**Indoor substation inspection robot**

**Who needs it**
- Utilities and factories whose staff walk switchgear rooms to read meters and look for hot spots. They order from our catalogue and run it without a specialist.
- The product is a wheeled patrol robot with a zoom camera and a thermal imager on a raised, movable head.

**What it must do**
- Read meters 0.7 to 2.2 m above the floor from 1 m away, at most 30° from square, because glare spoils steeper views.
- Point the cameras all round without unwinding, and 75° up and down.
- Go from the lowest meter to the highest within 15 s.
- Carry 1 kg of extra sensors on the head.
- Sense SF6, ozone, humidity and discharge noise.
- Let a person beside it see readings and talk to the control room.

**Moving about**
- At most 800 mm long, 550 mm wide and 1.4 m high while it travels between rooms; at most 80 kg.
- Turn round on 1.2 m of clear floor, beside open cabinet doors.
- Travel between rooms at 1 m/s; cross 10 mm door sills.
- Dry, dusty rooms. No outside cable that could catch on a handle.

**Power**
- Run 5 hours at a mean 120 W; recharge within 4 hours.
- Fit our dock: two contacts 64 mm apart, 177 mm above the floor, 24 V class, 10 A. Its sprung pins reach 40 mm beyond its stop face.
- One person changes the battery within 10 minutes.

**Safety**
- Stop within 0.5 m of detecting a person ahead, from any speed.
- Sense contact at front and rear.
- Latching emergency stop to ISO 13850.

**Volume and cost**
- 100 a year.
- Build cost up to €18,000; all tooling up to €40,000.

**Design reasoning**

**What the meters and aisles demand**

1. **The head must rise.** At 1 m, 30° allows 1000 × tan 30° = 577 mm between lens and meter. The 2.2 m meter needs a lens at 1623 mm or higher; the 0.7 m meter needs 1277 mm or lower. No fixed mast does both. Lowered, the thermal lens is at 1166 mm, so it needs 457 mm of lift. I take 500 mm.

2. **Two driven wheels and trailing castors.** With car-type steering, a 405 mm wheelbase and 45° of lock, the outer wheel alone sweeps 405 + 230 = 635 mm, a 1.27 m circle. That is too wide. Four mecanum wheels would turn, but cost two more servo gearmotors. Two wheels on one axle turn on the spot. The farthest point is the tail bumper's corner, √(143² + 504²) = 524 mm from the axle's middle, so the circle is 1.05 m.

**Staying upright while stopping short**

3. **Top speed is set to 1 m/s, so that fast stops can be softer.** At the 1.26 m/s that the motors allow, stopping within 0.45 m would take about 2.5 m/s². From 1 m/s, 1.5 m/s² will do: 1² / 3 = 0.333 m, plus 0.1 m for an assumed 0.1 s delay. From 0.6 m/s or less the drives brake at 2.5 m/s², as bumpers and floor sensors count on it. The mass centre lies only some 80 mm behind the axle (estimate), so a hard stop dips the nose. An 80 mm wheel on a sprung fork waits 3 mm above the floor, 120 mm ahead of the axle. A rigid one would lift the frame 7 × 405 / 525 = 5.4 mm at the tyres on a 10 mm sill and use up most of their droop.

4. **Each drive wheel has a sprung arm.** Two tyres and two castors on a rigid frame would rock on an uneven floor. The pivot is 140 mm behind the wheel; ±2.7° gives ±6.6 mm.

**Getting torque to the floor**

5. **Right-angle gearmotors.** Motor, brake and encoder are 118 mm long before any gearbox, and only 135 mm lies between arm and centre line. So the motors lie fore and aft.
   - Rated torque is 0.32 × 25 × 0.9 = 7.2 N m a wheel, or 144 N for both; the peak is 21 N m.
   - With about 235 N on a tyre, a 10 mm sill needs 235 × 0.0436 = 10.2 N m, and grip of 43.6 / 90 = 0.48.

6. **The gearbox carries no wheel load.** The axle runs in two 6004 bearings 26 mm apart. The tyre's middle is 15.5 mm beyond the outer one, which carries 235 × 41.5 / 26 = 375 N. The price is at the arm's pivot: the tyre stands 60 mm outside two bushes 14 mm apart, so each takes 235 × 60 / 14 = 1.0 kN. In a bend, a side force of half the wheel's load adds 118 × 100 / 14 = 0.8 kN to that. As the pivot lies 140 mm behind the wheel, it also adds 118 × 140 / 14 = 1.2 kN at right angles. Together that is √(1.8² + 1.2²) = 2.2 kN; the resulting 17 MPa is under half of the 40 MPa or so that phosphor bronze bushes take in slow movement.

**One lift stage, covered at full height**

7. **Ball screw, 16 × 5 mm.** Carriage, sleeve, head and payload are about 13 kg, or 128 N. The servo gives 2π × 0.32 × 0.9 / 0.005 = 362 N. At 50 mm/s the stroke takes 10 s. A second stage would shorten the robot further, but one already meets 1.4 m. The motor carries a brake, since a ball screw runs back.

8. **Two size 15 rails, four blocks.** When a raised robot brakes, 6 kg of head and payload sits 766 mm above the blocks' middle: 6 × 2.5 × 0.766 = 11.5 N m. Over 80 mm that is 144 N for each pair; the column's own mass adds some 60 N.

9. **A sleeve hides the mechanism.** Raised, its lower edge is at 805 mm, still inside the tower's collar at 838 mm. A felt ring there keeps dust out. The head's leads climb inside by drag chain.

**A head that holds without power**

10. **Worm drives for pan and tilt.** A 50:1 worm with a 3.8° lead angle holds the head with its steppers off: at an efficiency of 0.35, under a half, it can't run back from rest. Whether it creeps as the robot shakes has to be tested. Each gives 0.18 × 50 × 0.35 = 3.15 N m; 1 kg at the bezel, 80 mm out, needs 0.8 N m. A slip ring allows endless pan. Tilt is ±90°.

**Power, people and stops**

11. **Iron phosphate pack, 25.6 V × 30 Ah = 768 Wh, 7.4 kg.** Five hours take 600 Wh. Lead-acid at half discharge and 35 Wh/kg would weigh 34 kg and put the robot at 87 kg or more.

12. **Scanner first, bumper second.** The laser scanner's field grows with measured wheel speed; straight ahead at up to 0.3 m/s there is none, and the bumper alone stops the robot. Hollow rubber bumpers with switch strips stand 34 mm ahead of the nose and 24 mm behind the tail. Three latching buttons quick-stop the drives. From 1 m/s that takes 0.1 + 1 / 1.5 = 0.77 s, and the brakes mustn't shut while the robot still rolls; so a safety relay removes torque and opens two contactors 0.8 s later. Only 0.03 s is in hand, so that time can be fixed only once the real delay is known.

13. **The tower faces people.** A 7-inch screen, its middle about 718 mm up, leans back 13.5°. A two-lens camera sits above it and speakers in the sides. The gas and sound module sits behind four vents, in a foam frame that keeps the warm air inside off it.

**Covers within the tooling budget**

14. **Vacuum-formed ABS, 3 mm.** The shells need eight tools, so €40,000, which must also pay for the tyre's mould and the profiles' dies, leaves less than €5,000 each. Injection moulds this large cost several times that. Folded metal can't make the flared arches. Forming asks for drafted walls, rounded edges and openings routed afterwards.

**How the rest is made**
- Chassis and upper deck: 8 mm aluminium plate, laser-cut and drilled, joined by four posts.
- Frames, trays, scanner stand and sleeve: laser-cut sheet, folded where the shape needs it.
- Swing arms, carriage, shelves and head plates: milled, with related seats bored in one set-up.
- Hubs, axles, pins and bushes: turned.
- Mast and camera housings: extruded, then machined.
- Worms: hardened steel; worm wheels: hobbed bronze; tyres: cured on their wheels.
- Bought: motors, gearboxes, castors, rails, screw, battery, cameras, scanner, safety units and connectors.

**Order of assembly**
1. Build chassis, anti-tip fork, drive modules, castors, bumpers and floor sensors.
2. Fit drives, converters, computer, battery tray, rear panel and posts.
3. On the bench, set mast, rails, carriage and screw on the upper deck. Tighten the right blocks and thrust housing last, once rail and nut have aligned them.
4. Add belt, sleeve and column cap; set the deck on its posts.
5. Fit electronics, battery, frames and scanner, then tower, covers and wheels. Cover leads have plugs and slack.
6. Build the head upward from the pan base.

For a new battery, remove the rear lid and strap, four screws each, pull the two plugs and lift the pack by its handles.

**Check against the brief**
- Meter angle: met; 28° at 2.2 m, 26° at 0.7 m.
- Pan and tilt: met; endless, ±90°.
- Lift time: met by calculation, 10 s plus ramps.
- Payload: partly met; power and data for extra sensors are missed. Lift and tilt have the force by calculation. Four M4 threads, 96 × 50 mm apart, hold the sensors on the cheeks' top edges, since the housings sweep past their faces. The board needs a socket, and the hood a way in for its lead; whether the slip ring can feed that has to be worked out.
- Gas and noise sensing, screen and call: provided; to be tested.
- Size: met; 720 × 460 × 1234 mm, and under 1.28 m at any tilt. Sensors on the head and longer bumpers must keep within 1.4 m and 550 mm.
- Mass: estimated at 60 to 70 kg; to be weighed.
- Turning: met, 1.05 m; the longer bumpers can take it to 1.15 m, to be checked once they are drawn.
- Speed: met, 1 m/s lowered; 0.5 m/s raised.
- Sill: peak torque suffices, rated torque doesn't; grip to be tested.
- Dust and cables: wiper and seals to be tested; no cable runs outside. The fan blows in through a filter, since one that blows out would draw unfiltered air in through the chassis. Cooling and gas sensing need a test.
- Run time: met by calculation. Charging: 30 Ah / 10 A = 3 h with the robot off, to be tested. For 4 h, 10 − 30 / 4 = 2.5 A, or 64 W, is left for units that stay on at the dock; which must switch off has to be worked out.
- Dock: met; contacts lie 30 mm inside the bumper's face, so the pins have 10 mm to spare.
- Battery change: to be tested.
- Stopping: 0.43 m by calculation; to be tested. From 1 m/s, a stop that keeps a tenth of the 0.5 m in hand needs 1² / (2 × (0.45 − 0.1)) = 1.43 m/s² or more, so the 1.5 m/s² can hardly be softened. Bumper and floor sensors need a delay shorter than 0.1 s. At 0.3 m/s the nose touches after 31 mm; the switch takes 4 and braking 18, which leaves 9 / 300 = 0.03 s. At 0.6 m/s the floor sensors look 118 mm ahead of the tyres and braking takes 72, which leaves 46 / 600 = 0.077 s. Both delays have to be measured; if either is longer, its speed limit must come down.
- Contact sensing: missed at the corners. The switches cover the middle 210 mm in front and 274 mm behind; the body's corners and flanks have none. In a turn the tail's corners can press with 2 × 0.6 × 235 × 0.2075 / 0.505 = 116 N before the tyres slip, at an assumed grip of 0.6. Switched bumpers must reach round the corners to the wheels, and how they are carried and switched there has to be worked out; if they take up the brief's full 550 mm of width, the circle grows to 2 × √(275² + 504²) = 1148 mm.
- Emergency stop: latches; conformity to be assessed. Two buttons face the rear, out of reach of a person ahead; the third is on the tower's front, 605 mm up.
- Cost and tooling: not costed. Two-wheel drive, formed covers and catalogue units serve them.

Weak spots: with payload or downhill, the castors may lift briefly in a hard stop. A test has to show whether 1.5 m/s² is soft enough from 1 m/s, and whether the anti-tip wheel catches the nose at 2.5 m/s² from 0.6 m/s. The lift's brake acts through a belt, so a broken belt would let the column run down. Holding it then is missed: the screw itself needs a spring-applied brake that also shuts when the belt breaks in mid-travel. Its place among the cables and what senses the break have to be worked out. Above 0.6 m/s, detecting a drop depends on the nose sensors, and cover for a failed one is missed. They must be doubled, and the safety relay must allow that speed only while all see the floor; their places, leads and inputs at the relay have to be worked out.

The bumpers round the corners, the socket for extra sensors, the screw's brake and the doubled nose sensors are not in the model that follows yet; there is no release without them.

design.py (build123d, millimetres) builds the pieces and their assembly, and ends with product, the parts list, where each made piece names the folder of its shop programs. Its other words: bodies: what moves as one, the first standing still; joins: how the copies of a body hold; joints: a tree, each at 0 in the pose drawn; stops: copies that meet at the end of a range; couples: gears, screws, belts and cables; rolls: how it runs on the floor; springs: their two ends; cables: drawn only; order: each copy with the way it comes from, and how far; show: about six seconds of the product at work; along: threaded on before the wire is fixed; yearly: how many are made in a year; spec: the ratings, loads, sizes and flows of such a product; drives: what moves each axis; tools: tool points with their payload; unit: two parts of one bought reducer or screw. Part 1 of 6:

FILE: design.py
"""Indoor substation inspection robot: differential drive, ball-screw lift, pan-tilt head with two cameras.

x points to the robot's left, y to its rear, z up; the origin lies on the floor under the drive axle.
"""

import math
from functools import cache

from build123d import *


# ---------------------------------------------------------------- axes
AXLE_Z, TYRE_D, TYRE_W, WHEEL_FACE = 100, 200, 45, 230
PIVOT_Y, SWING = 140, 2.7  # swing arm pivot and its travel each way
CASTOR_X, CASTOR_Y, CASTOR_TRAIL, CASTOR_D = 112, 370, 35, 100
TIP_Y, TIP_D, TIP_CLEAR, TIP_PIVOT, TIP_SWING = -120, 80, 3, (-10, 62), 6.3  # sprung anti-tip wheel; it gives 12 at a sill
STROKE, OVERRUN = 500, 3
PAN_Y, TILT_Z, TILT_RANGE = 64, 1182, 90
MODULE, TEETH, WORM_D = 0.8, 50, 12  # both worm drives
WORM_CENTRES = (MODULE * TEETH + WORM_D) / 2
PAN = -32

# ---------------------------------------------------------------- covers
WALL, SEAM_GAP, BODY_EDGE = 3, 0.5, 8
SIDE, SKIRT_Z, WAIST_Z = 209, 68, 333
NOSE_Y, NOSE_R, FRONT_SEAM, END_DRAFT = -182, 90, -46, 1.2
TAIL_LOW_Y, TAIL_HIGH_Y, TAIL_R, REAR_SEAM = 480, 460, 60, 362
BROW_Z, CREASE, CHIN_Y = 304, (-167, 270), -177  # the undercut band of the nose
ARCH_R, FLARE_X, FLARE_R, FLARE_BLEND = 113, 229, 124, 10
NOTCH_X, NOTCH_FOOT_X, NOTCH_Z = 114, 128, 133
DROP_X, BOSS_Z, BOSS_W, BOSS_H, BOSS_PROUD = 120, 172, 56, 38, 11
DISC_Y, DISC_Z, DISC_D, DISC_T = 161, 227, 150, 1.2
DECK_TOP, DECK_SIDE, DECK_FRONT, DECK_DRAFT, DECK_EDGE, DECK_CORNER = 408, 206, -58, 3, 5, 10
STRIP_Y, STRIP_Z, TRIM_T, TAPE_T = (-5, 329), (347, 397), 1.5, 0.6
LID_X, LID_Y = 172, 238
TOWER_TOP, COLLAR_T, TOWER_SIDE, TOWER_SEAM, TOWER_DRAFT, TOWER_EDGE = 838, 4, 120, 90, 2.5, 8
WIPER_T, WIPER_W, WIPER_GROOVE, RETAINER_T, COLLAR_GAP = 3, 5, 2.5, 2, 1.5
TOWER_FRONT, KINK_Z, LEAN = -56, 655, 13.5
FACET_X, FACET_Y = 94, 12  # where the corner facet meets the top
TOWER_BACK, HUMP_Y, HUMP_Z, HUMP_TOP_Y = 153, 183, (514, 548, 670), 174
FRONT_INSERT, REAR_INSERT = (11, 39, 411, 632), (148, 168, 530, 672)
BEZEL_W, BEZEL_H, BEZEL_T, SCREEN_UP, SCREEN_W, SCREEN_H, EYE_UP, EYE_ARCH = 180, 130, 2, 65, 154, 86, 78, 20
EYE_X, EYE_D, ARCH_TOP = 10, 10, 106  # the face camera's two lenses, in the bezel's arch
ANTENNA_X, ANTENNA_Y = 97, 153
COLUMN_X, COLUMN_Y, COLUMN_TOP, SLEEVE_T, SLEEVE_Z = 110, (16, 126), 1046, 2.5, 305
SCANNER_Y, SCANNER_W, SCANNER_H = -110, 100, 102
TAIL_WINDOW, TAIL_EYE = (105, 158, 312), (128, 250)
STOP_Z, VENT_Z, VENT_PITCH = 640, 566, 8  # on the tower's back
FRONT_STOP_Z = 605  # under the screen
NOSE_SCREWS = [(-66, z) for z in (292, 242)]
NOSE_PILLARS = [(s * 145, -81) for s in (1, -1)]
SIDE_SCREWS = [(-26, 318), (-26, 291), (-26, 249), (342, 281), (348, 189)]
TAIL_SCREWS = [(377, z) for z in (297, 100)]
DECK_PILLARS = [(s * 182, y) for s in (1, -1) for y in (22, 215)]
DECK_SEAM_SCREWS = [(s * x, 229) for s in (1, -1) for x in (20, 125)]
LID_PILLARS, LID_FRONT_SCREWS, LID_REAR_SCREWS = ([(s * x, y) for s in (1, -1)] for x, y in ((152, 248), (125, 248), (80, 430)))

# ---------------------------------------------------------------- frame
PLATE_T, CHASSIS_Z, UPPER_Z = 8, 145, 284
CHASSIS_TOP, UPPER_TOP = CHASSIS_Z + PLATE_T, UPPER_Z + PLATE_T
FRAME_T, FRAME_Y = 3, (-73, 384)
FRAME_X = SIDE - WALL - FRAME_T
CHASSIS_Y, CHASSIS_NECK, UPPER_Y = (-158, 446), 158, (-146, 262)
DECK_POSTS = [(s * 135, y) for s in (1, -1) for y in (-110, 228)]
FRAME_SCREWS = [(y, CHASSIS_Z + PLATE_T / 2) for y in (200, 290, 370)] + [(y, UPPER_Z + PLATE_T / 2) for y in (45, 240)]
BUMPER_Y, BUMPER_Z, BUMPER_D, BUMPER_X, BUMPER_WALL, EDGE_T = -161, (80, 131), 55, 108, 3, 5
BUMPER_PLATE_T, BUMPER_FLANGE, BUMPER_SCREWS = 5, 56, [(x, -130) for x in (-90, -40, 40, 90)]
BUMPER_BEND, EDGE_W, CORE_H, CAP_GAP = 7, 16, 30, 3  # core and switch strip end short of the caps
TAIL_BUMPER_Y, TAIL_BUMPER_X, TAIL_BUMPER_WAY, TAIL_BUMPER_SCREWS = 449, 140, (0, 406), [(x, 405) for x in (-54, -22, 22, 54)]
FLOOR_EYE_X, FLOOR_EYE_Z, FLOOR_EYE_L, FLOOR_ARM_HOLES = 187, 122, 50, [(44, 0), (60, 0)]  # the floor sensors look straight down, outside all wheels
FLOOR_ARMS = [Pos(s * FLOOR_EYE_X, y, 0) * Rot(0, 0, 90 + s * inward) for y, inward in ((-118, 60), (432, 160)) for s in (1, -1)]
COUPLING_H, COUPLING_L, COUPLING_FOOT, COUPLING_SCREW, PLUG_L = 7, 26, 3, (-12, 10.5), 28  # M8 connectors, IEC 61076-2-104
DECK_COUPLINGS = [(80, -116, -90), (-90, -116, -90), (104, -116, -90), (168, 2, 90), (-168, 2, 90)]  # mouth and heading: drop sensors, nose range sensor, lights
TAIL_COUPLINGS = [(s * 148, 400, 90) for s in (1, -1)]
RESISTOR_Y, RESISTOR_HOLES, RESISTOR_LUG = 143, [(9, 10), (-9, -10)], (22, 8)
CASTOR_T, CASTOR_HOLES = 5, [(a * 30, b * 40) for a in (1, -1) for b in (1, -1)]
MOTOR_WAYS, BUMPER_WAY, BUMPER_LEAD = [(s * 28, 244) for s in (1, -1)], (-123, -141), (-60, 0)
MOTOR_WAY_D, LEAD_D, WIDE_WAY_D, NARROW_WAY_D, SCANNER_WAY_D = 32, 8, 39, 21, 22
TOWER_WAYS, HEAD_WAY, LIMIT_WAY = [(s * 60, -28) for s in (1, -1)], (-88, 96), (-24, 96)
NARROW_WAYS = [*TOWER_WAYS, HEAD_WAY, LIMIT_WAY]
UPPER_WAYS = [(s * 150, 188) for s in (1, -1)] + [(s * 150, -40) for s in (1, -1)]
SOUND_HOLE = 24
SPEAKER_HOLES = [(DISC_Y + a * 37, DISC_Z + b * 37) for a in (1, -1) for b in (1, -1)]
BATTERY, BATTERY_Y, BATTERY_PLAY, SHEET_T = (250, 124, 180), 330, 1, 1.5
TRAY_SCREWS = [(x, BATTERY_Y) for x in (-105, -35, 35, 105)]
STRAP_SCREWS = [(a * 143, BATTERY_Y + b * 14) for a in (1, -1) for b in (1, -1)]
PC_Y, PC_Z = -76, 167
PC_SCREWS = [(a * 94, PC_Y + b * 40) for a in (1, -1) for b in (1, -1)]
PC_TRAY_SCREWS = [(a * 70, PC_Y + b * 74) for a in (1, -1) for b in (1, -1)]
SERVO_PLACES, SERVO_PITCH = [(x, 100) for x in (78, 0, -78)], 112
CONVERTER_PLACES, CONVERTER_SIZE, CONVERTER_PITCH = [(s * 82, 201) for s in (1, -1)], (74, 32), 64
PANEL_Y, PANEL_X, PANEL_T, SOCKET_DEPTH = 444, 122, 2, 24
PANEL_FEET = [(x, 428) for x in (-55, 0, 55)]
PANEL_PARTS = {"stop": (-68, 280), "main": (-12, 280), "charge": (-68, 222), "release": (-12, 222), "service": (52, 212), "reset": (86, 212)}
FAN_AT, FAN_PITCH, DOCK_Z, DOCK_X = (58, 270), 50, 177, 32
FILTER_T, FILTER_FOOT = 8, 2.5  # the fan blows in through a filter; its screws clamp the filter's foot
DOCK_T, CONTACT_SLEEVE_D, CONTACT_FLANGE = 24, 10, 5
RAIL_Y, RAIL_SCREWS = 208, (-110, 110)  # the 35 mm mounting rail
BOARD_AT, BOARD_SIZE, BOARD_LIFT = (160, 105), (72, 116), 8
BOARD_HOLES = [(a * 31, b * 53) for a in (1, -1) for b in (1, -1)]
CONTROLLER_PLUGS = {  # along the board's edges
    **{name: (-29, 42 - 14 * k) for k, name in enumerate(("Drives", "Safety", "Gas", "Low limit", "High limit", "Right drop", "Left drop"))},
    **{name: (29, 28 - 14 * k) for k, name in enumerate(("Fan", "Rear left range", "Rear right range", "Right light", "Left light", "Nose range"))},
    "Head": (29, 41), "Supply": (0, 51), "Head motors": (15, 51), "Scanner": (-10, -52), "Computer": (10, -52), "Battery": (-17, -37), "Dock": (14, -39),
}
ROUTER_AT, ROUTER_PITCH = (-160, 105), 108
STAND_FEET = [(a * 57, SCANNER_Y + b * 20) for a in (1, -1) for b in (1, -1)]
SCANNER_HOLES = [(a * 24, b * 20) for a in (1, -1) for b in (1, -1)]
POST, POST_X, POST_Y = 20, 65, (2, TOWER_BACK - WALL - 10)  # tower posts
TOWER_POSTS = [(s * POST_X, y) for y in POST_Y for s in (1, -1)]
BRACE_Z, BRACE_X, GAS_Z, SLOT_COVER_Z, POST_CLIP_Z = 456, 64, 578, (440, 700), (490, 620)
LUG_SCREWS = [(s * 32, y) for y in (1, 156) for s in (1, -1)]
SCREEN_SCREWS = [(a * 83, b * 52) for a in (1, -1) for b in (1, -1)]

# ---------------------------------------------------------------- drive module; x runs outward from the arm's inner face
ARM_X, ARM_T = 135, 25
GEAR_PILOT, GEAR_PCD = 50, 70  # 60 mm servo gearbox flange
HUB_FLANGE, HUB_BEARINGS = 8, (25, 51)  # where the two 6004 bearings begin
RIM_D, WEB_X, WHEEL_PCD, WHEEL_PILOT = 166, 219, 46, 30
SPRING_Y, NOSE_Z, POST_END_Z = -64, (76, 92), 62
CLEVIS_HOLES = [(a * 20, b * 12) for a in (1, -1) for b in (1, -1)]
CLEVIS_PINS = [(s * 20, 0) for s in (1, -1)]
PIN_D, BUSH_D, BUSH_FLANGE, CLEVIS_X = 12, 16, 1.5, 26
FORK_GAP, DROOP_T = ARM_T / 2 + BUSH_FLANGE + 0.1, 4
TIP_Z, TIP_SPRING_Y, HANGER_SCREWS = TIP_CLEAR + TIP_D / 2, -61, [(0, y) for y in (-38, -21)]
BRIDGE_Y, BRIDGE_Z = (-76, -38), (POST_END_Z + DROOP_T - 0.5, 78)  # the anti-tip fork's bridge squeezes its droop washer

# ---------------------------------------------------------------- lift
MAST_X, MAST_Y, MAST_WEB, MAST_FLANGE, MAST_TOP, MAST_CAP_T = 74, (73, 119), 8, 12, 1004, 10
MAST_SCREWS = [(s * (MAST_X - MAST_FLANGE / 2), y) for s in (1, -1) for y in (82, 110)]
MAST_PINS = [(s * (MAST_X - MAST_FLANGE / 2), sum(MAST_Y) / 2) for s in (1, -1)]
GUIDE_W, BLOCK_W, DATUM_H = 15, 34, 2.5  # rails and blocks lie against shoulders
GUIDE_X, SEAT_Y, GUIDE_Z, GUIDE_L, GUIDE_PITCH, GUIDE_H = 40, 109, 315, 680, 60, 28  # size 15 profile rails
GUIDE_HOLES = [10 + k * GUIDE_PITCH for k in range(12)]
BLOCK_Z, BLOCK_PITCH = (376, 456), 26
CARRIAGE_X, CARRIAGE_T, CARRIAGE_Z = 60, 12, (305, 491)
CARRIAGE_Y = SEAT_Y - GUIDE_H - CARRIAGE_T
SHELF_Z, SHELF_T, SHELF_REBATE, SHELF_SCREW_X, SHELF_PIN_X = (345, 476), 12, 1.5, 45, 30
SLEEVE_SCREW_X = (-98, -35, 35, 98)
SCREW_Y, SCREW_LEAD, NUT_PCD = 45, 5, 38  # 1605 ball screw
NUT_HOLES = [(NUT_PCD / 2 * math.cos(math.radians(a)), NUT_PCD / 2 * math.sin(math.radians(a))) for a in (-45, 0, 45, 135, 180, 225)]
THRUST_Z, THRUST_PCD, COVER_PCD = 300, 52, 35
THRUST_SEAT, COVER_GAP = 18, 0.4  # the cover bears on the outer rings only: 0.16 of gap is left with the narrowest pair
COVER_Z = THRUST_Z + THRUST_SEAT + COVER_GAP
LIFT_MOTOR_Y, PULLEY_Z, PULLEY_D, MOTOR_PLATE_T = -25, 256, 38.2, 5  # HTD 5M, 24 teeth
MOTOR_PLATE_SCREWS = [(a * 36, LIFT_MOTOR_Y + b * 16) for a in (1, -1) for b in (1, -1)]
BELT_SLACKEN, BELT_TAKE_UP = 10, 2  # the motor slides in until the teeth pass over a flange, and out to tension the belt
BUFFER_X, BUFFER_Y, BUFFER_H = 48, 75, 10
LIMIT_Z = (CARRIAGE_Z[0] - OVERRUN / 2, CARRIAGE_Z[1] + STROKE + OVERRUN / 2)  # the carriage's ends trip them halfway to the buffers
CHAIN_X, CHAIN_Y, CHAIN_Z, CHAIN_LOOP_Z = 92, (110, 54), 955, 658
CHAIN_W, CHAIN_H, CHAIN_PITCH, CHAIN_END = 22, 15, 20, 30
CHAIN_SCREWS, CHAIN_TOP_SCREWS = [(91, CHAIN_Z + z) for z in (8, 22)], [(CHAIN_X, CHAIN_Y[1] + s * 12) for s in (1, -1)]
CLIP_T, CLIP_REACH = 3, 15  # a cable clip's foot, and from its screw to the middle of its leads
MAST_CLIPS, CAP_CLIPS = [(HEAD_WAY[1] - CLIP_REACH, 370 + 145 * k) for k in range(5)], [(30, HEAD_WAY[1] - CLIP_REACH)]
LIMIT_HOLES = (-10, 10)
LIMIT_SCREWS = [(x, z) for z in LIMIT_Z for x in LIMIT_HOLES]
CAP_T, CAP_SCREW_X = 10, (-80, -28, 28, 80)
CAP_WINDOW, HEAD_COUPLINGS = (-58, 22, 31, 82), [(22, y, 180) for y in (37, 59)]  # under the pan base: the head's two plugs and their slack
LEAD_TRAY_Z, LEAD_TRAY_SCREWS = 1019.5, [(-72, y) for y in (40, 68)]

# ---------------------------------------------------------------- head; u runs along the tilt axis, v backward, both from the pan axis
BASE_W, BASE_L, BASE_H, FOOT_W, FOOT_T, TIER_W, BASE_TOP = 108, 96, 34, 136, 10, 84, 1100
BASE_SCREWS = [(a * 61, b * 36) for a in (1, -1) for b in (1, -1)]
NECK_D, FLOOR_Z, FLOOR_T = 104, 1116, 10
FLOOR_TOP = FLOOR_Z + FLOOR_T
CHEEK_U, CHEEK_T, HEAD_V, HEAD_TOP, HOOD_R = 43, 10, 68, 1234, 10
HOUSING_U, HOUSING_W, HOUSING_H, HOUSING_R, HOUSING_DROP, HOUSING_V = 55, 74, 92, 12, 6, (-74, 74)
END_T, END_R = 6, 3
PLUG_D, GERMANIUM_D, THERMAL_DROP, PANE = 10, 42, 16, (44, 54)
SPINDLE_D, SPINDLE_Z, SPINDLE_PCD, NECK_BEARING_Z, NECK_PCD = 25, 1062, 40, 1078, 76
WORM_H, WHEEL_FACE_W, WHEEL_HUB, RING_W = 22, 10, 10, 7  # worm axis over its bracket's base
WORM_MOTOR, WORM_END, WORM_BEARING = 27, 21, -18  # faces along the worm, from the line of centres
BRACKET_SCREWS, BRACKET_PINS = ([(WORM_CENTRES + 13, s * v) for s in (1, -1)] for v in (14.5, 7.5))
READ_HEAD_SCREWS = [(-27, v) for v in (-7, 7)]
CHEEK_SCREWS, CHEEK_DOWELS, HOOD_SCREWS = (-52, 0, 52), (-30, 30), (-25, 25)
CHEEK_DOWEL_D, CHEEK_DOWEL_L, CHEEK_DOWEL_OUT = 3, 12, 7
SENSOR_MOUNTS = (-25, 25)  # M4 threads in the cheeks' top edges, for extra sensors
HEAD_BOARD, HEAD_BOARD_Z, HEAD_BOARD_V = (80, 52), 1157, -32
HEAD_BOARD_HOLES = [(a * 36, b * 22) for a in (1, -1) for b in (1, -1)]
HEAD_PLUGS = {
    "Ring power": (-15, 7, "back"), "Ring video": (-1, 7, "back"), "Pan encoder": (-12, -16, "back"), "Tilt encoder": (-24, -14, "back"),
    "Pan motor": (33, 6, "front"), "Tilt motor": (33, -9, "front"), "Thermal camera": (25, 20, "front"), "Zoom camera": (11, 20, "front"),
}
BOARD_FOOT_SCREWS, TONGUE_Z = [(u, -50) for u in (-14, 14)], 1160
RING_FLANGE, RING_PCD, RING_TOP, STUB_H = 2.5, 24, COLUMN_TOP + 48, 9  # slip ring
TUBE_D, TUBE_BORE, TUBE_SLIT, TUBE_FLATS, TUBE_FLAT_L, TUBE_Z, TUBE_SET_Z = 12, 6, 4.5, 9, 7, (RING_TOP + 1, TONGUE_Z + 4), RING_TOP + 6  # its drive tube
WAIST_D, WAIST_U = 22, (-7, 5)  # the tilt shaft is necked over the ring's leads
GRIP_D, GRIP_U, GRIP_SEAT, GRIP_SEAT_W, GRIP_FLANGE, GRIP_PITCH = 12, 18, 11.5, 17, 1.5, 3.2  # the camera leads leave the tilt shaft through a strain relief
COIL_R, COIL_TURNS, COIL_PITCH = 18.5, 2, 7  # and lie coiled round it: radius 16.4 to 21.1 over the whole tilt
EAR_U = GRIP_U + COIL_TURNS * COIL_PITCH
STOP_R, DOWEL_R, CAMERA_U, CAMERA_SCREWS, PORT_IN = 25, 9.5, 95, (-50, -24), 8.5

# ---------------------------------------------------------------- threads and screws
PITCH = {3: 0.5, 4: 0.7, 5: 0.8, 6: 1, 8: 1.25}
CLEAR = {3: 3.4, 4: 4.5, 5: 5.5, 6: 6.6, 8: 9}
CLINCH_HOLE = {3: 4.2, 4: 5.4}
N7 = -0.02  # the middle of a tight bearing seat's tolerance
DOWEL_D, DOWEL_L, DOWEL_SEAT = 5, 16, 9
TIGHT, EASY = -0.02, 0.02  # reamers for the piece that keeps a dowel, and for the one that slips over it
DOWEL_FREE = 0.4  # the second dowel of a pair stands in a slot, with this much room each way
X, Y, Z = Vector(1, 0, 0), Vector(0, 1, 0), Vector(0, 0, 1)
CUT, KEEP = Mode.SUBTRACT, Mode.INTERSECT


def tan(degrees):
    return math.tan(math.radians(degrees))


def circle_of(pcd, count, start=45):
    return [(pcd / 2 * math.cos(a), pcd / 2 * math.sin(a)) for a in (math.radians(start + k * 360 / count) for k in range(count))]


def square_of(pitch):
    return [(a * pitch / 2, b * pitch / 2) for a in (1, -1) for b in (1, -1)]


def at(point, way=Z):
    """A place whose z axis points along way."""
    return Location(Plane(origin=point, z_dir=way))


def on(axis, level, points):
    """Points of a drawing, (y, z), (x, z) or (x, y), on the plane across that axis."""
    return [{"x": (level, a, b), "y": (a, level, b), "z": (a, b, level)}[axis] for a, b in points]


# ---------------------------------------------------------------- sketches
def rect(a0, a1, b0, b1, r=0):
    with BuildSketch() as sketch:
        with Locations(((a0 + a1) / 2, (b0 + b1) / 2)):
            RectangleRounded(abs(a1 - a0), abs(b1 - b0), r) if r else Rectangle(abs(a1 - a0), abs(b1 - b0))
    return sketch.sketch


def discs(d, points=((0, 0),)):
    with BuildSketch() as sketch:
        with Locations(*points):
            Circle(d / 2)
    return sketch.sketch


def slots(length, width, points=((0, 0),), angle=0):
    with BuildSketch() as sketch:
        with Locations(*points):
            SlotOverall(length, width, rotation=angle)
    return sketch.sketch


def outline(points, r=0):
    """A polygon; a third number at a corner is its radius, r that of the others."""
    corners = [tuple(p[:2]) for p in points]
    turn = sum(a[0] * b[1] - b[0] * a[1] for a, b in zip(corners, corners[1:] + corners[:1]))
    with BuildSketch() as sketch:
        Polygon(*(corners if turn > 0 else corners[::-1]), align=None)
        for p in points:
            if radius := p[2] if len(p) > 2 else r:
                fillet(sketch.vertices().sort_by_distance((p[0], p[1], 0))[0], radius)
    return sketch.sketch


def both_sides(half):
    """The corners of a symmetric outline from those on its right."""
    return [*half, *[(-p[0], *p[1:]) for p in half[::-1]]]


def folded(points, t, r):
    """The section of a folded sheet, t thick, that lies to the left of the points; r is the inside radius."""
    p = [Vector(*q) for q in points]
    ways = [(b - a).normalized() for a, b in zip(p, p[1:])]
    near, far = [], []
    for q, u, v in zip(p, ways[:1] + ways, ways + ways[-1:]):
        shift, turn = Z.cross(u + v) * (t / (1 + u.dot(v))), u.cross(v).Z
        radii = (0, 0) if abs(turn) < 1e-6 else (r + t, r) if turn > 0 else (r, r + t)
        near.append((q.X, q.Y, radii[0]))
        far.append((q.X + shift.X, q.Y + shift.Y, radii[1]))
    return outline(near + far[::-1])


def stepped(start, outside, inside=(), edge=0.5):
    """The half section of a turned piece. Steps are (diameter, end); corners that face an end are chamfered by edge."""

    def side(steps, sign):
        points, z, last = [], start, len(steps) - 1
        for k, (d, end) in enumerate(steps):
            c = min(edge, (end - z) / 3) if d else 0
            for level, way, others, free in ((z, 1, steps[:k], k == 0), (end, -1, steps[k + 1 :], k == last)):
                rise = min((sign * (d - other) / 2 for other, _ in others), default=9)
                cut = min(c, rise / 2) if free or rise > 0 else 0
                points += [(d / 2 - sign * cut, level), (d / 2, level + way * cut)][::way] if cut else [(d / 2, level)]
            z = end
        return points

    return outline(side(outside, 1) + side(inside or [(0, outside[-1][1])], -1)[::-1])


# ---------------------------------------------------------------- features of the piece that is being built
def pad(sketch, axis, a, b, mode=Mode.ADD):
    """Extrudes a drawing along an axis, from a to b."""
    plane, way = {"x": (Plane.YZ, X), "y": (Plane.XZ, Y), "z": (Plane.XY, Z)}[axis]
    extrude(Pos(way * min(a, b)) * (plane * sketch), abs(b - a), dir=way, mode=mode)


def turn(section, mode=Mode.ADD):
    revolve(Plane.XZ * section, Axis.Z, mode=mode)


def drill(points, way, d, depth):
    with Locations(*[at(p, way) for p in points]):
        Cylinder(d / 2, depth, align=(Align.CENTER, Align.CENTER, Align.MIN), mode=CUT)


def tap(points, way, d, depth):
    """Blind threads; the tap drill goes three pitches deeper."""
    drill(points, way, d, depth)
    drill(points, way, round(d - PITCH[d], 1), depth + 3 * PITCH[d])


def dowel_seats(points, way):
    """Blind seats that keep half of a dowel."""
    drill(points, way, DOWEL_D + TIGHT, DOWEL_SEAT)


def hole_and_slot(pair, d, z0, z1, slotted=True):
    """Slips over two dowels that lie in a row along x: the hole sets the place, the slot the angle."""
    pad(discs(d + EASY, pair[:1]), "z", z0, z1, CUT)
    if slotted:
        pad(slots(d + EASY + 2 * DOWEL_FREE, d + EASY, pair[1:]), "z", z0, z1, CUT)


def countersink(points, way, d, depth):
    """Holes for ISO 10642 screws."""
    drill(points, way, CLEAR[d], depth)
    with Locations(*[at(p, way) for p in points]):
        Cone(1.12 * d, d / 2, 0.62 * d, align=(Align.CENTER, Align.CENTER, Align.MIN), mode=CUT)


def lead_in(points, way, d, size=0.5):
    with Locations(*[at(p, way) for p in points]):
        Cone(d / 2 + size, d / 2 - size, 2 * size, align=(Align.CENTER, Align.CENTER, Align.MIN), mode=CUT)


def trim(point, normal):
    """Takes off all that lies beyond a plane."""
    split(bisect_by=Plane(origin=point, z_dir=normal), keep=Keep.BOTTOM)


# ================================================================ covers
RUN_OUT = 20  # the forming tools run on past the trimmed edges
FLANK_TOP = WAIST_Z + WALL + SEAM_GAP  # sides and tail are trimmed where they begin to roll in
NOSE_TOP, TAIL_TOP = (WAIST_Z, END_DRAFT), (FLANK_TOP + (TAIL_HIGH_Y - FRONT_SEAM) * tan(END_DRAFT), -END_DRAFT)
NOSE_ROOF_Z = WAIST_Z + (NOSE_PILLARS[0][1] - FRONT_SEAM) * tan(END_DRAFT)
DECK_Z, TOWER_Z, SHELL_TOP = WAIST_Z + SEAM_GAP, DECK_TOP + SEAM_GAP, TOWER_TOP - COLLAR_T - RETAINER_T
BAND_OUT = Vector(0, CREASE[1] - BROW_Z, NOSE_Y - CREASE[0]).normalized()
BANDS = [Plane((s * DROP_X, (NOSE_Y + CREASE[0]) / 2, (BROW_Z + CREASE[1]) / 2), X, BAND_OUT) for s in (1, -1)]
CHIN_OUT = Vector(0, SKIRT_Z - CREASE[1], CREASE[0] - CHIN_Y).normalized()
CHIN = Plane((0, CHIN_Y + (CREASE[0] - CHIN_Y) * (BOSS_Z - SKIRT_Z) / (CREASE[1] - SKIRT_Z), BOSS_Z), X, CHIN_OUT)
TAIL_OUT = Vector(0, WAIST_Z - SKIRT_Z, TAIL_LOW_Y - TAIL_HIGH_Y).normalized()
SCREEN = Plane(Vector(0, TOWER_FRONT, KINK_Z) + Vector(0, tan(LEAN), 1).normalized() * SCREEN_UP, X, (0, -1, tan(LEAN)))
RANGER_BODY, RANGER_HOLE = (28, 9), (31, 13)


def tail_y(z):
    return TAIL_LOW_Y + (TAIL_HIGH_Y - TAIL_LOW_Y) * (z - SKIRT_Z) / (WAIST_Z - SKIRT_Z)


TAIL = Plane((0, TAIL_LOW_Y, SKIRT_Z), -X, TAIL_OUT)
TAIL_EYES = [Plane((s * TAIL_EYE[0], tail_y(TAIL_EYE[1]), TAIL_EYE[1]), X, TAIL_OUT) for s in (1, -1)]
DECK_FLANKS = [Plane((s * DECK_SIDE, 0, DECK_Z), (0, s, 0), (s, 0, tan(DECK_DRAFT))) for s in (1, -1)]
FRONT_FLANKS = [Plane((s * TOWER_SIDE, TOWER_SEAM, 0), (s * tan(TOWER_DRAFT), 1, 0), (s, -tan(TOWER_DRAFT), 0)) for s in (1, -1)]
REAR_FLANKS = [Plane((s * TOWER_SIDE, TOWER_SEAM, 0), (-s * tan(TOWER_DRAFT), 1, 0), (s, tan(TOWER_DRAFT), 0)) for s in (1, -1)]


@cache
def flare(inset):
    """The cone round the left wheel arch; it runs straight down below the axle."""
    slope = (FLARE_R - ARCH_R) / (FLARE_X - SIDE)
    low, high = SIDE - 45, FLARE_X + 20
    r_low, r_high = (FLARE_R - inset * math.hypot(1, slope) + (SIDE - x) * slope for x in (low, high))
    with BuildPart() as part:
        with Locations(at((low, 0, AXLE_Z), X)):
            Cone(r_low, r_high, high - low, align=(Align.CENTER, Align.CENTER, Align.MIN))
        trim((0, 0, AXLE_Z), -Z)
        pad(outline([(low, -r_low), (high, -r_high), (high, r_high), (low, r_low)]), "z", SKIRT_Z - RUN_OUT, AXLE_Z)
    return part.part


@cache
def lower_body(inset, top, fall=0):
    """The outside of nose, sides and tail, or with inset the room inside them. For nose and tail the top falls and the flanks draw in."""
    low, middle = SKIRT_Z - RUN_OUT, sum(FRAME_Y) / 2
    flank = lambda y, r=0: (SIDE - inset + min(y - FRAME_Y[0], FRAME_Y[1] - y) * tan(abs(fall)), y, r)
    plan = lambda z: outline(both_sides([flank(NOSE_Y + inset, NOSE_R - inset), flank(middle), flank(tail_y(z) - inset, TAIL_R - inset)]))
    with BuildPart() as part:
        loft([Plane.XY.offset(z) * plan(z) for z in (low, top + RUN_OUT)], ruled=True)
        trim((0, FRONT_SEAM, top - inset), (0, -tan(fall), 1))
        fillet(part.faces().sort_by(Axis.Z)[-1].edges(), BODY_EDGE - inset)
        brow = Vector(0, NOSE_Y - CREASE[0], BROW_Z - CREASE[1])
        chin = Vector(0, CHIN_Y - CREASE[0], SKIRT_Z - CREASE[1])
        root = Vector(0, *CREASE) - (BAND_OUT + CHIN_OUT) * (inset / (1 + BAND_OUT.dot(CHIN_OUT)))
        ends = [root + chin * 1.2, root, root + brow * 2]
        pad(outline([(p.Y, p.Z) for p in ends] + [(NOSE_Y - 30, low - 20)]), "x", -SIDE, SIDE, CUT)
        add([flare(inset), flare(inset).mirror(Plane.YZ)])
        roots = [e for e in part.edges(Select.NEW) if e.center().Z > low + 1 and 180 < abs(e.center().X) < SIDE + 5 and math.hypot(e.center().Y, max(e.center().Z - AXLE_Z, 0)) < 145]
        fillet(roots, FLARE_BLEND + inset)
    return part.part


def lower_shell(*top):
    add(lower_body(0, *top))
    add(lower_body(WALL, *top), mode=CUT)


def nose_openings():
    """What is routed in the nose, seen from the front: the bumper's notch and three sensor windows."""
    notch = outline(both_sides([(NOTCH_FOOT_X + 2, SKIRT_Z - 10), (NOTCH_X, NOTCH_Z, 6)]))
    return notch, slots(*RANGER_HOLE, [(p.origin.X, p.origin.Z + 0.5) for p in BANDS] + [(0, BOSS_Z)])


def scanner_notch():
    return rect(-42, 42, SCANNER_Y - 34, FRONT_SEAM + 10, 8)


@cache
def make_nose_cover():
    with BuildPart() as part:
        lower_shell(*NOSE_TOP)
        pad(rect(-FLARE_X, FLARE_X, NOSE_Y - 1, FRONT_SEAM - SEAM_GAP), "z", SKIRT_Z, WAIST_Z + 1, KEEP)
        for opening in nose_openings():
            pad(opening, "y", NOSE_Y - 1, NOSE_Y + 30, CUT)
        pad(scanner_notch(), "z", WAIST_Z - 2 * WALL, WAIST_Z + 1, CUT)
        drill(on("z", WAIST_Z, NOSE_PILLARS), -Z, CLEAR[4], 2 * WALL)
        for s in (1, -1):
            drill(on("x", s * (SIDE + 1), NOSE_SCREWS), -s * X, CLEAR[4], WALL + 2)
    return part.part


@cache
def make_left_cover():
    with BuildPart() as part:
        lower_shell(FLANK_TOP)
        pad(rect(FRONT_SEAM + SEAM_GAP, REAR_SEAM - SEAM_GAP, SKIRT_Z, WAIST_Z), "x", SIDE - 20, FLARE_X, KEEP)
        drill([(SIDE, DISC_Y + a, DISC_Z + b) for a, b in [(0, 0), *circle_of(60, 6, 0)]], -X, SOUND_HOLE, WALL)  # behind the grille
        drill(on("x", SIDE, SIDE_SCREWS), -X, CLEAR[4], WALL)
    return part.part


@cache
def make_right_cover():
    with BuildPart() as part:
        add(mirror(make_left_cover(), Plane.YZ, mode=Mode.PRIVATE))
    return part.part


def tail_openings():  # the service window with the bumper's notch under it, and two sensor windows
    low, high = (z - SKIRT_Z for z in TAIL_WINDOW[1:])
    notch = rect(-TAIL_BUMPER_X - 6, TAIL_BUMPER_X + 6, -12, NOTCH_Z - SKIRT_Z, 6)
    return rect(-TAIL_WINDOW[0], TAIL_WINDOW[0], low, high, 12) + notch, slots(*RANGER_HOLE, [(p.origin.X, p.origin.Z) for p in TAIL_EYES])


@cache
def make_tail_cover():
    with BuildPart() as part:
        lower_shell(*TAIL_TOP)
        pad(rect(-SIDE - 1, SIDE + 1, REAR_SEAM + SEAM_GAP, TAIL_LOW_Y + 1), "z", SKIRT_Z, WAIST_Z, KEEP)
        service, windows = tail_openings()
        extrude(TAIL * service, 2 * WALL, both=True, mode=CUT)
        pad(windows, "y", TAIL_HIGH_Y - 20, TAIL_LOW_Y, CUT)
        for s in (1, -1):
            drill(on("x", s * (SIDE + 1), TAIL_SCREWS), -s * X, CLEAR[4], WALL + 2)
    return part.part


@cache
def upper_body(inset):
    """The outside of deck cover and lid, or the room inside them."""

    def plan(z):
        less = inset + (z - DECK_Z) * tan(DECK_DRAFT)
        return outline(both_sides([(DECK_SIDE - less, DECK_FRONT + less, DECK_CORNER + 4 - less), (DECK_SIDE - less, TAIL_HIGH_Y - 3 - less, TAIL_R - 3 - less)]))

    with BuildPart() as part:
        loft([Plane.XY.offset(z) * plan(z) for z in (DECK_Z - RUN_OUT, DECK_TOP - inset)], ruled=True)
        fillet(part.faces().sort_by(Axis.Z)[-1].edges(), DECK_EDGE + 1 - inset)
    return part.part


def lid_plan(gap):
    """The lid from above: narrow between the deck's flanks, full width at the tail."""
    half = [(LID_X + gap, LID_Y - gap, 8 + gap), (LID_X + gap, REAR_SEAM - gap, 8 - gap), (SIDE + 10, REAR_SEAM - gap), (SIDE + 10, TAIL_LOW_Y)]
    return outline(both_sides(half))


def tower_opening():
    return rect(-COLUMN_X - 2, COLUMN_X + 2, TOWER_FRONT + 12, TOWER_BACK - 2, 10)


def light_slots():  # behind the tinted strips
    return slots(STRIP_Y[1] - STRIP_Y[0] - 60, 6, [(sum(STRIP_Y) / 2, sum(STRIP_Z) / 2)])


@cache
def make_left_deck_cover():
    """It slides out sideways from under the tower."""
    with BuildPart() as part:
        add(upper_body(0))
        add(upper_body(WALL), mode=CUT)
        trim((0, 0, DECK_Z), -Z)
        trim((SEAM_GAP, 0, 0), -X)  # the seam lies behind scanner and tower
        pad(lid_plan(SEAM_GAP), "z", DECK_Z - 1, DECK_TOP + 1, CUT)
        pad(tower_opening(), "z", DECK_TOP - WALL - 1, DECK_TOP + 1, CUT)
        pad(light_slots(), "x", -SIDE, SIDE, CUT)
        drill(on("z", DECK_TOP, DECK_PILLARS[:2] + DECK_SEAM_SCREWS[:2]), -Z, CLEAR[4], WALL)
    return part.part


@cache
def make_right_deck_cover():
    with BuildPart() as part:
        add(mirror(make_left_deck_cover(), Plane.YZ, mode=Mode.PRIVATE))
    return part.part


@cache
def make_rear_lid():
    with BuildPart() as part:
        add(upper_body(0))
        add(upper_body(WALL), mode=CUT)
        pad(lid_plan(-SEAM_GAP), "z", DECK_Z, DECK_TOP + 1, KEEP)
        drill(on("z", DECK_TOP, LID_FRONT_SCREWS + LID_REAR_SCREWS), -Z, CLEAR[4], WALL)
    return part.part


def faceted(planes, inset):
    """The body behind planes (point, outward normal), with all edges rounded."""
    with BuildPart() as part:
        pad(rect(-200, 200, -200, 300), "z", 300, 950)
        for point, normal in planes:
            trim(Vector(point) - Vector(normal).normalized() * TOWER_EDGE, normal)
        offset(amount=TOWER_EDGE - inset, kind=Kind.ARC)
    return part.part


@cache
def tower_front_body(inset):
    planes = [((0, TOWER_FRONT, 0), -Y), (SCREEN.origin, SCREEN.z_dir), ((0, TOWER_SEAM + 60, 0), Y)]
    planes += [((0, TOWER_FRONT, TOWER_Z - RUN_OUT), (0, -0.1, -1)), ((0, TOWER_FRONT, TOWER_TOP + 10), (0, -0.1, 1))]
    flank_x = lambda y: TOWER_SIDE - (TOWER_SEAM - y) * tan(TOWER_DRAFT)
    for s, flank in zip((1, -1), FRONT_FLANKS):
        apex = Vector(s * flank_x(TOWER_FRONT), TOWER_FRONT, KINK_Z - 30)
        front = Vector(s * FACET_X, TOWER_FRONT + (SHELL_TOP - KINK_Z) * tan(LEAN), SHELL_TOP)
        back = Vector(s * flank_x(FACET_Y), FACET_Y, SHELL_TOP)
        planes += [(flank.origin, flank.z_dir), (apex, (back - apex).cross(front - apex) * s)]
    return faceted(planes, inset)


@cache
def tower_rear_body(inset):
    front, low, top, r = TOWER_SEAM - RUN_OUT, TOWER_Z - RUN_OUT, SHELL_TOP + RUN_OUT, TOWER_EDGE + 4
    top_y = HUMP_TOP_Y - RUN_OUT * (HUMP_Y - HUMP_TOP_Y) / (SHELL_TOP - HUMP_Z[2])
    back = [(TOWER_BACK, low), (TOWER_BACK, HUMP_Z[0]), (HUMP_Y, HUMP_Z[1]), (HUMP_Y, HUMP_Z[2], 200), (top_y, top)]
    with BuildSketch() as side:
        add(outline([(front, low - 10, 0), *back, (front, top + 10, 0)], r))
        if inset:
            offset(amount=-inset)
    with BuildPart() as part:
        pad(side.sketch, "x", -SIDE, SIDE)
        for flank in REAR_FLANKS:
            trim(flank.offset(-inset).origin, flank.z_dir)
        faces = part.faces().sort_by(Axis.X)
        fillet([e for face in (faces[0], faces[-1]) for e in face.edges() if e.center().Y > TOWER_SEAM], TOWER_EDGE - inset)
    return part.part


def screen_openings():  # seen from the front; under the bezel
    low, high, eye = (SCREEN.from_local_coords((0, up, -WALL / 2)).Z for up in (-SCREEN_H / 2 - 2, SCREEN_H / 2 + 2, EYE_UP))
    return rect(-SCREEN_W / 2 - 2, SCREEN_W / 2 + 2, round(low), round(high), 5.5), slots(2 * EYE_X + EYE_D + 4, EYE_D + 4, [(0, round(eye))])


@cache
def make_tower_front():
    with BuildPart() as part:
        add(tower_front_body(0))
        add(tower_front_body(WALL), mode=CUT)
        pad(rect(-SIDE, SIDE, TOWER_FRONT - 1, TOWER_SEAM - SEAM_GAP), "z", TOWER_Z, SHELL_TOP - SEAM_GAP, KEEP)
        for opening in screen_openings():
            pad(opening, "y", TOWER_FRONT, 0, CUT)
        countersink([SCREEN.from_local_coords(p) for p in SCREEN_SCREWS], -SCREEN.z_dir, 3, WALL)  # under the bezel
        drill(on("y", TOWER_FRONT, [(s * BRACE_X, BRACE_Z) for s in (1, -1)]), Y, CLEAR[4], WALL)  # a key reaches them on each side of the scanner
        drill([(0, TOWER_FRONT, FRONT_STOP_Z)], Y, 22.5, WALL)  # for a stop button
    return part.part


def tower_rear_openings():
    """Four vents, and the hole for a 22 mm panel button."""
    return slots(80, 4, [(0, VENT_Z + k * VENT_PITCH) for k in range(4)]), discs(22.5, [(0, STOP_Z)])


@cache
def make_tower_rear():
    with BuildPart() as part:
        add(tower_rear_body(0))
        add(tower_rear_body(WALL), mode=CUT)
        pad(rect(-SIDE, SIDE, TOWER_SEAM + SEAM_GAP, HUMP_Y + 1), "z", TOWER_Z, SHELL_TOP - SEAM_GAP, KEEP)
        for opening in tower_rear_openings():
            pad(opening, "y", HUMP_Y - WALL - 1, HUMP_Y + 1, CUT)
        drill(on("y", TOWER_BACK, [(s * POST_X, BRACE_Z) for s in (1, -1)]), -Y, CLEAR[4], WALL)
    return part.part


def round_column(gap):
    return rect(-COLUMN_X - gap, COLUMN_X + gap, COLUMN_Y[0] - gap, COLUMN_Y[1] + gap, 2 * SLEEVE_T + gap)


def collar_plate(low, high):
    front = TOWER_FRONT + (SHELL_TOP - KINK_Z) * tan(LEAN)
    flank = lambda y: TOWER_SIDE - abs(TOWER_SEAM - y) * tan(TOWER_DRAFT)
    half = [(FACET_X, front), (flank(FACET_Y), FACET_Y), (TOWER_SIDE, TOWER_SEAM), (flank(HUMP_TOP_Y), HUMP_TOP_Y)]
    pad(outline(both_sides(half), TOWER_EDGE), "z", low, high)
    pad(round_column(COLLAR_GAP), "z", low, high, CUT)
    drill(on("z", high, [(s * ANTENNA_X, ANTENNA_Y) for s in (1, -1)]), -Z, 12.5, high - low)


@cache
def make_tower_collar(grooved=True):
    under = TOWER_TOP - COLLAR_T
    with BuildPart() as part:
        collar_plate(under, TOWER_TOP)
        countersink(on("z", TOWER_TOP, TOWER_POSTS), -Z, 5, COLLAR_T)
        countersink(on("z", TOWER_TOP, LUG_SCREWS), -Z, 4, COLLAR_T)
        if grooved:  # for the wiper
            pad(round_column(WIPER_W), "z", under, under + WIPER_GROOVE, CUT)
    return part.part


@cache
def make_wiper_retainer():  # it closes the collar's groove and clamps the felt
    with BuildPart() as part:
        collar_plate(SHELL_TOP, SHELL_TOP + RETAINER_T)
        drill(on("z", SHELL_TOP, TOWER_POSTS), Z, CLEAR[5], RETAINER_T)
        drill(on("z", SHELL_TOP, LUG_SCREWS), Z, CLEAR[4], RETAINER_T)
    return part.part


@cache
def make_wiper():
    squeeze = 0.4
    with BuildPart() as part:
        pad(round_column(WIPER_W) - round_column(-squeeze), "z", 0, WIPER_T)
    return part.part


def lug(body, y0, y1, screws):
    """A bar bonded inside a tower shell's rim, with two inserts for the collar's screws."""
    pad(rect(-46, 46, y0, y1), "z", SHELL_TOP - 14, SHELL_TOP)
    add(body, mode=KEEP)
    drill(on("z", SHELL_TOP, screws), -Z, 5, 10)


@cache
def make_front_lug():
    with BuildPart() as part:
        lug(tower_front_body(WALL), TOWER_FRONT, 9, LUG_SCREWS[:2])
    return part.part


@cache
def make_rear_lug():
    with BuildPart() as part:
        lug(tower_rear_body(WALL), 148, HUMP_Y, LUG_SCREWS[2:])
    return part.part


@cache
def make_screen_bezel():
    w, h = BEZEL_W / 2, BEZEL_H / 2
    with BuildPart() as part:
        pad(outline(both_sides([(w, -h, 3), (w, h, 3), (EYE_ARCH + 2, h, 6), (EYE_ARCH - 3, ARCH_TOP, 18)])), "z", 0, BEZEL_T)
        pad(rect(-SCREEN_W / 2, SCREEN_W / 2, -SCREEN_H / 2, SCREEN_H / 2, 2), "z", 0, BEZEL_T, CUT)
        drill([(s * EYE_X, EYE_UP, 0) for s in (1, -1)], Z, EYE_D + 1, BEZEL_T)
    return part.part


@cache
def make_deck_strip():
    length, height = STRIP_Y[1] - STRIP_Y[0], STRIP_Z[1] - STRIP_Z[0]
    with BuildPart() as part:
        pad(rect(-length / 2, length / 2, -height / 2, height / 2, 2), "z", 0, TRIM_T)
    return part.part


@cache
def make_front_insert():
    width, height = FRONT_INSERT[1] - FRONT_INSERT[0], FRONT_INSERT[3] - FRONT_INSERT[2]
    with BuildPart() as part:
        pad(outline(both_sides([(width / 2, -height / 2, 1), (width / 2, height / 2, 12)])), "z", 0, TRIM_T)
    return part.part


@cache
def make_rear_insert():
    width, height = REAR_INSERT[1] - REAR_INSERT[0], REAR_INSERT[3] - REAR_INSERT[2]
    with BuildPart() as part:
        pad(outline([(-width / 2, -height / 2), (width / 2, 22 - height / 2), (width / 2, height / 2), (-width / 2, height / 2)], 2), "z", -TRIM_T / 2, TRIM_T / 2)
    return part.part


@cache
def make_speaker_grille():
    with BuildPart() as part:
        with BuildSketch():
            Circle(DISC_D / 2)
            for ring in range(1, 6):  # sound holes
                with PolarLocations(8 * ring, 6 * ring):
                    Circle(1.25, mode=CUT)
        extrude(amount=DISC_T)
    return part.part


@cache
def make_sensor_boss():
    with BuildPart() as part:
        with BuildSketch():
            RectangleRounded(BOSS_W, BOSS_H, 5)
        extrude(amount=BOSS_PROUD, taper=5)
        chamfer(part.faces().sort_by(Axis.Z)[-1].edges(), 1)
        pad(slots(RANGER_BODY[0] + 0.6, RANGER_BODY[1] + 0.6), "z", 0, BOSS_PROUD, CUT)
    return part.part


# ================================================================ frame
CASTOR_SCREWS = [(s * CASTOR_X + a, CASTOR_Y + b) for s in (1, -1) for a, b in CASTOR_HOLES]
CLEVIS_SCREWS = [(s * (ARM_X + ARM_T / 2) + a, PIVOT_Y + b) for s in (1, -1) for a, b in CLEVIS_HOLES]
CLEVIS_DOWELS = [(s * (ARM_X + ARM_T / 2) + a, PIVOT_Y + b) for s in (1, -1) for a, b in CLEVIS_PINS]
SPRING_POSTS = [*((s * (ARM_X + ARM_T / 2), SPRING_Y) for s in (1, -1)), (0, TIP_SPRING_Y)]
CONVERTER_SCREWS = [(x + s * CONVERTER_PITCH / 2, y) for x, y in CONVERTER_PLACES for s in (1, -1)]
SERVO_SCREWS = [(x, y + s * SERVO_PITCH / 2) for x, y in SERVO_PLACES for s in (1, -1)]
ROUTER_SCREWS = [(ROUTER_AT[0], ROUTER_AT[1] + s * ROUTER_PITCH / 2) for s in (1, -1)]
BOARD_POSTS = [(BOARD_AT[0] + a, BOARD_AT[1] + b) for a, b in BOARD_HOLES]
THRUST_SCREWS = [(a, SCREW_Y + b) for a, b in circle_of(THRUST_PCD, 4)]
BUFFERS = [(s * BUFFER_X, BUFFER_Y) for s in (1, -1)]

FAN_SCREWS = [(FAN_AT[0] + a, FAN_AT[1] + b) for a, b in square_of(FAN_PITCH)]
DOCK_SCREWS, DOCK_STUDS = [(s * 6, DOCK_Z + s * 7) for s in (1, -1)], [(s * DOCK_X, DOCK_Z) for s in (1, -1)]
PANEL_OUT, PAD_T, PAD_GAP = PANEL_Y + PANEL_T, 4, 3  # the foam is squeezed by a quarter
BATTERY_Z, LID_BAR_Z = CHASSIS_TOP + SHEET_T + PAD_GAP, DECK_TOP - WALL - FRAME_T
FLOOR_ARM_SCREWS = [tuple((arm * Pos(*hole)).position)[:2] for arm in FLOOR_ARMS for hole in FLOOR_ARM_HOLES]
RESISTOR_SCREWS = [(a, RESISTOR_Y + b) for a, b in RESISTOR_HOLES]
SENSOR_SOCKETS = [Pos(x, y, z) * Rot(0, 0, heading) for z, places in ((UPPER_TOP, DECK_COUPLINGS), (CHASSIS_TOP, TAIL_COUPLINGS)) for x, y, heading in places]
DROP_SOCKETS, NOSE_SOCKET, LIGHT_SOCKETS, TAIL_SOCKETS = SENSOR_SOCKETS[:2], SENSOR_SOCKETS[2], SENSOR_SOCKETS[3:5], SENSOR_SOCKETS[5:]
HEAD_SOCKETS = [Pos(x, y, COLUMN_TOP - CAP_T) * Rot(0, 0, heading) * Rot(180, 0, 0) for x, y, heading in HEAD_COUPLINGS]


def socket_screws(sockets):
    return [(place * Pos(*COUPLING_SCREW)).position for place in sockets]


@cache
def make_chassis():
    half = [(125, CHASSIS_Y[0]), (CHASSIS_NECK, -125), (CHASSIS_NECK, 108), (FRAME_X, 108), (FRAME_X, 392), (155, CHASSIS_Y[1])]
    top = lambda points: on("z", CHASSIS_TOP, points)
    with BuildPart() as part:
        pad(outline(both_sides(half), 8), "z", CHASSIS_Z, CHASSIS_TOP)
        drill(top(MOTOR_WAYS), -Z, MOTOR_WAY_D, PLATE_T)
        drill(top([BUMPER_WAY, TAIL_BUMPER_WAY]), -Z, LEAD_D, PLATE_T)
        pad(rect(-100, 100, 10, 34, 10), "z", CHASSIS_Z, CHASSIS_TOP, CUT)  # air outlet
        for s in (1, -1):
            pad(rect(-60, 60, BATTERY_Y + s * 12, BATTERY_Y + s * 54, 10), "z", CHASSIS_Z, CHASSIS_TOP, CUT)  # lightening, closed by the battery tray
        drill(top(DECK_POSTS + CLEVIS_SCREWS + HANGER_SCREWS + SPRING_POSTS), -Z, CLEAR[6], PLATE_T)
        drill(top(CLEVIS_DOWELS), -Z, DOWEL_D + TIGHT, PLATE_T)
        drill(top(CASTOR_SCREWS + BUMPER_SCREWS + TAIL_BUMPER_SCREWS), -Z, 6, PLATE_T)
        drill(top(STRAP_SCREWS), -Z, 5, PLATE_T)
        drill(top(TRAY_SCREWS + PC_TRAY_SCREWS + SERVO_SCREWS + CONVERTER_SCREWS + FLOOR_ARM_SCREWS), -Z, 4, PLATE_T)
        drill(socket_screws(TAIL_SOCKETS), -Z, 3, PLATE_T)
        drill(top(PANEL_FEET), -Z, CLEAR[4], PLATE_T)
        for s in (1, -1):
            tap(on("x", s * FRAME_X, FRAME_SCREWS[:3]), -s * X, 4, 11)
    return part.part


@cache
def make_upper_deck(slotted=True):
    half = [(155, UPPER_Y[0]), (185, -110), (185, -5), (FRAME_X, 10), (FRAME_X, UPPER_Y[1])]
    top = lambda points: on("z", UPPER_TOP, points)
    with BuildPart() as part:
        pad(outline(both_sides(half), 8), "z", UPPER_Z, UPPER_TOP)
        pad(rect(-24, 30, LIFT_MOTOR_Y - 21 - BELT_TAKE_UP, LIFT_MOTOR_Y + 21 + BELT_SLACKEN, 4), "z", UPPER_Z, UPPER_TOP, CUT)
        drill(top(UPPER_WAYS), -Z, WIDE_WAY_D, PLATE_T)
        drill(top(NARROW_WAYS), -Z, NARROW_WAY_D, PLATE_T)
        for s in (1, -1):
            pad(rect(s * 76, s * 116, -90, 40, 12), "z", UPPER_Z, UPPER_TOP, CUT)  # air ways
        drill(top([(0, SCREW_Y)]), -Z, 36.5, PLATE_T)
        drill(top(DECK_POSTS + MAST_SCREWS), -Z, CLEAR[6], PLATE_T)
        hole_and_slot(MAST_PINS, DOWEL_D, UPPER_Z, UPPER_TOP, slotted)
        drill(top(THRUST_SCREWS + TOWER_POSTS), -Z, CLEAR[5], PLATE_T)
        drill(top(DECK_PILLARS + LID_PILLARS + NOSE_PILLARS), -Z, CLEAR[4], PLATE_T)
        drill(top(MOTOR_PLATE_SCREWS + BUFFERS + STAND_FEET + ROUTER_SCREWS + [(x, RAIL_Y) for x in RAIL_SCREWS]), -Z, 4, PLATE_T)
        drill(top(BOARD_POSTS + RESISTOR_SCREWS) + socket_screws([*DROP_SOCKETS, NOSE_SOCKET, *LIGHT_SOCKETS]), -Z, 3, PLATE_T)
        for s in (1, -1):
            tap(on("x", s * FRAME_X, FRAME_SCREWS[3:]), -s * X, 4, 11)
    return part.part


def pillar(d, length, thread, depth):
    turn(stepped(0, [(d, length)]))
    tap([(0, 0, 0)], Z, thread, depth)
    tap([(0, 0, length)], -Z, thread, depth)


@cache
def make_deck_post():
    with BuildPart() as part:
        pillar(25, UPPER_Z - CHASSIS_TOP, 6, 14)
    return part.part


@cache
def make_cover_pillar():
    with BuildPart() as part:
        pillar(12, DECK_TOP - WALL - UPPER_TOP, 4, 10)
    return part.part


@cache
def make_lid_pillar():
    with BuildPart() as part:
        pillar(12, LID_BAR_Z - UPPER_TOP, 4, 10)
    return part.part


@cache
def make_nose_pillar():
    with BuildPart() as part:
        pillar(12, round(NOSE_ROOF_Z - 6 * tan(END_DRAFT) - WALL - UPPER_TOP, 1), 4, 10)
    return part.part


@cache
def make_lid_bar():
    """Carries the lid's front edge and the inner corners of the deck covers."""
    top, back = LID_BAR_Z + FRAME_T, UPPER_Y[1]
    with BuildPart() as part:
        pad(folded([(back, top - 20), (back, top), (LID_Y - 18, top)], FRAME_T, FRAME_T), "x", -161, 161)
        countersink(on("z", top, LID_PILLARS), -Z, 4, FRAME_T)
        drill(on("z", top, LID_FRONT_SCREWS + DECK_SEAM_SCREWS), -Z, CLINCH_HOLE[4], FRAME_T)
    return part.part


@cache
def make_left_frame():
    outer, (front, back) = FRAME_X + FRAME_T, FRAME_Y
    with BuildPart() as part:
        pad(outline([(front, 200), (front, 324), (back, 324), (back, 88), (368, 88), (345, 138), (100, 138), (100, 200)], 5), "x", FRAME_X, outer)
        drill([(outer, 0, AXLE_Z)], -X, 2 * (FLARE_R + 7), FRAME_T)
        drill([(outer, DISC_Y, DISC_Z)], -X, 84, FRAME_T)
        pad(rect(225, 325, 170, 268, 12), "x", FRAME_X, outer, CUT)
        drill(on("x", outer, NOSE_SCREWS + SIDE_SCREWS + TAIL_SCREWS), -X, CLINCH_HOLE[4], FRAME_T)
        countersink(on("x", outer, FRAME_SCREWS + SPEAKER_HOLES), -X, 4, FRAME_T)
    return part.part


@cache
def make_right_frame():
    with BuildPart() as part:
        add(mirror(make_left_frame(), Plane.YZ, mode=Mode.PRIVATE))
    return part.part


@cache
def make_rear_frame():
    top, reach = DECK_TOP - WALL, PANEL_Y - 28
    with BuildPart() as part:
        pad(folded([(reach, CHASSIS_TOP), (PANEL_OUT, CHASSIS_TOP), (PANEL_OUT, top), (reach, top)], PANEL_T, PANEL_T), "x", -PANEL_X, PANEL_X)
        drill(on("y", PANEL_OUT, PANEL_PARTS.values()), -Y, 22.3, PANEL_T)  # 22 mm panel parts
        drill(on("y", PANEL_OUT, FAN_SCREWS + DOCK_SCREWS), -Y, CLEAR[4], PANEL_T)
        drill(on("y", PANEL_OUT, DOCK_STUDS), -Y, 18, PANEL_T)
        pad(slots(42, 4.5, [(FAN_AT[0], FAN_AT[1] + 7 * k) for k in range(-3, 4)]), "y", PANEL_Y, PANEL_OUT, CUT)
        drill(on("z", CHASSIS_TOP, PANEL_FEET), Z, CLINCH_HOLE[4], PANEL_T)
        drill(on("z", top, LID_REAR_SCREWS), -Z, CLINCH_HOLE[4], PANEL_T)
    return part.part


@cache
def make_dock_block():
    with BuildPart() as part:
        pad(rect(-58, 58, -14, 14, 4), "z", 0, DOCK_T + 2)
        for x, _ in DOCK_STUDS:
            pad(rect(x - 20.2, x + 20.2, -10.2, 10.2, 4), "z", DOCK_T, DOCK_T + 2, CUT)
        drill([(x, 0, 0) for x, _ in DOCK_STUDS], Z, CONTACT_SLEEVE_D + 0.2, DOCK_T)
        tap([(x, DOCK_Z - z, 0) for x, z in DOCK_SCREWS], Z, 4, 12)
    return part.part


@cache
def make_contact_sleeve():
    """Carries the charging current and the screw's preload from the contact to its terminal, past the plastic."""
    with BuildPart() as part:
        turn(stepped(-CONTACT_FLANGE, [(13, 0), (CONTACT_SLEEVE_D, DOCK_T)], edge=0.3))
        drill([(0, 0, DOCK_T)], -Z, CLEAR[4], DOCK_T + CONTACT_FLANGE)
    return part.part
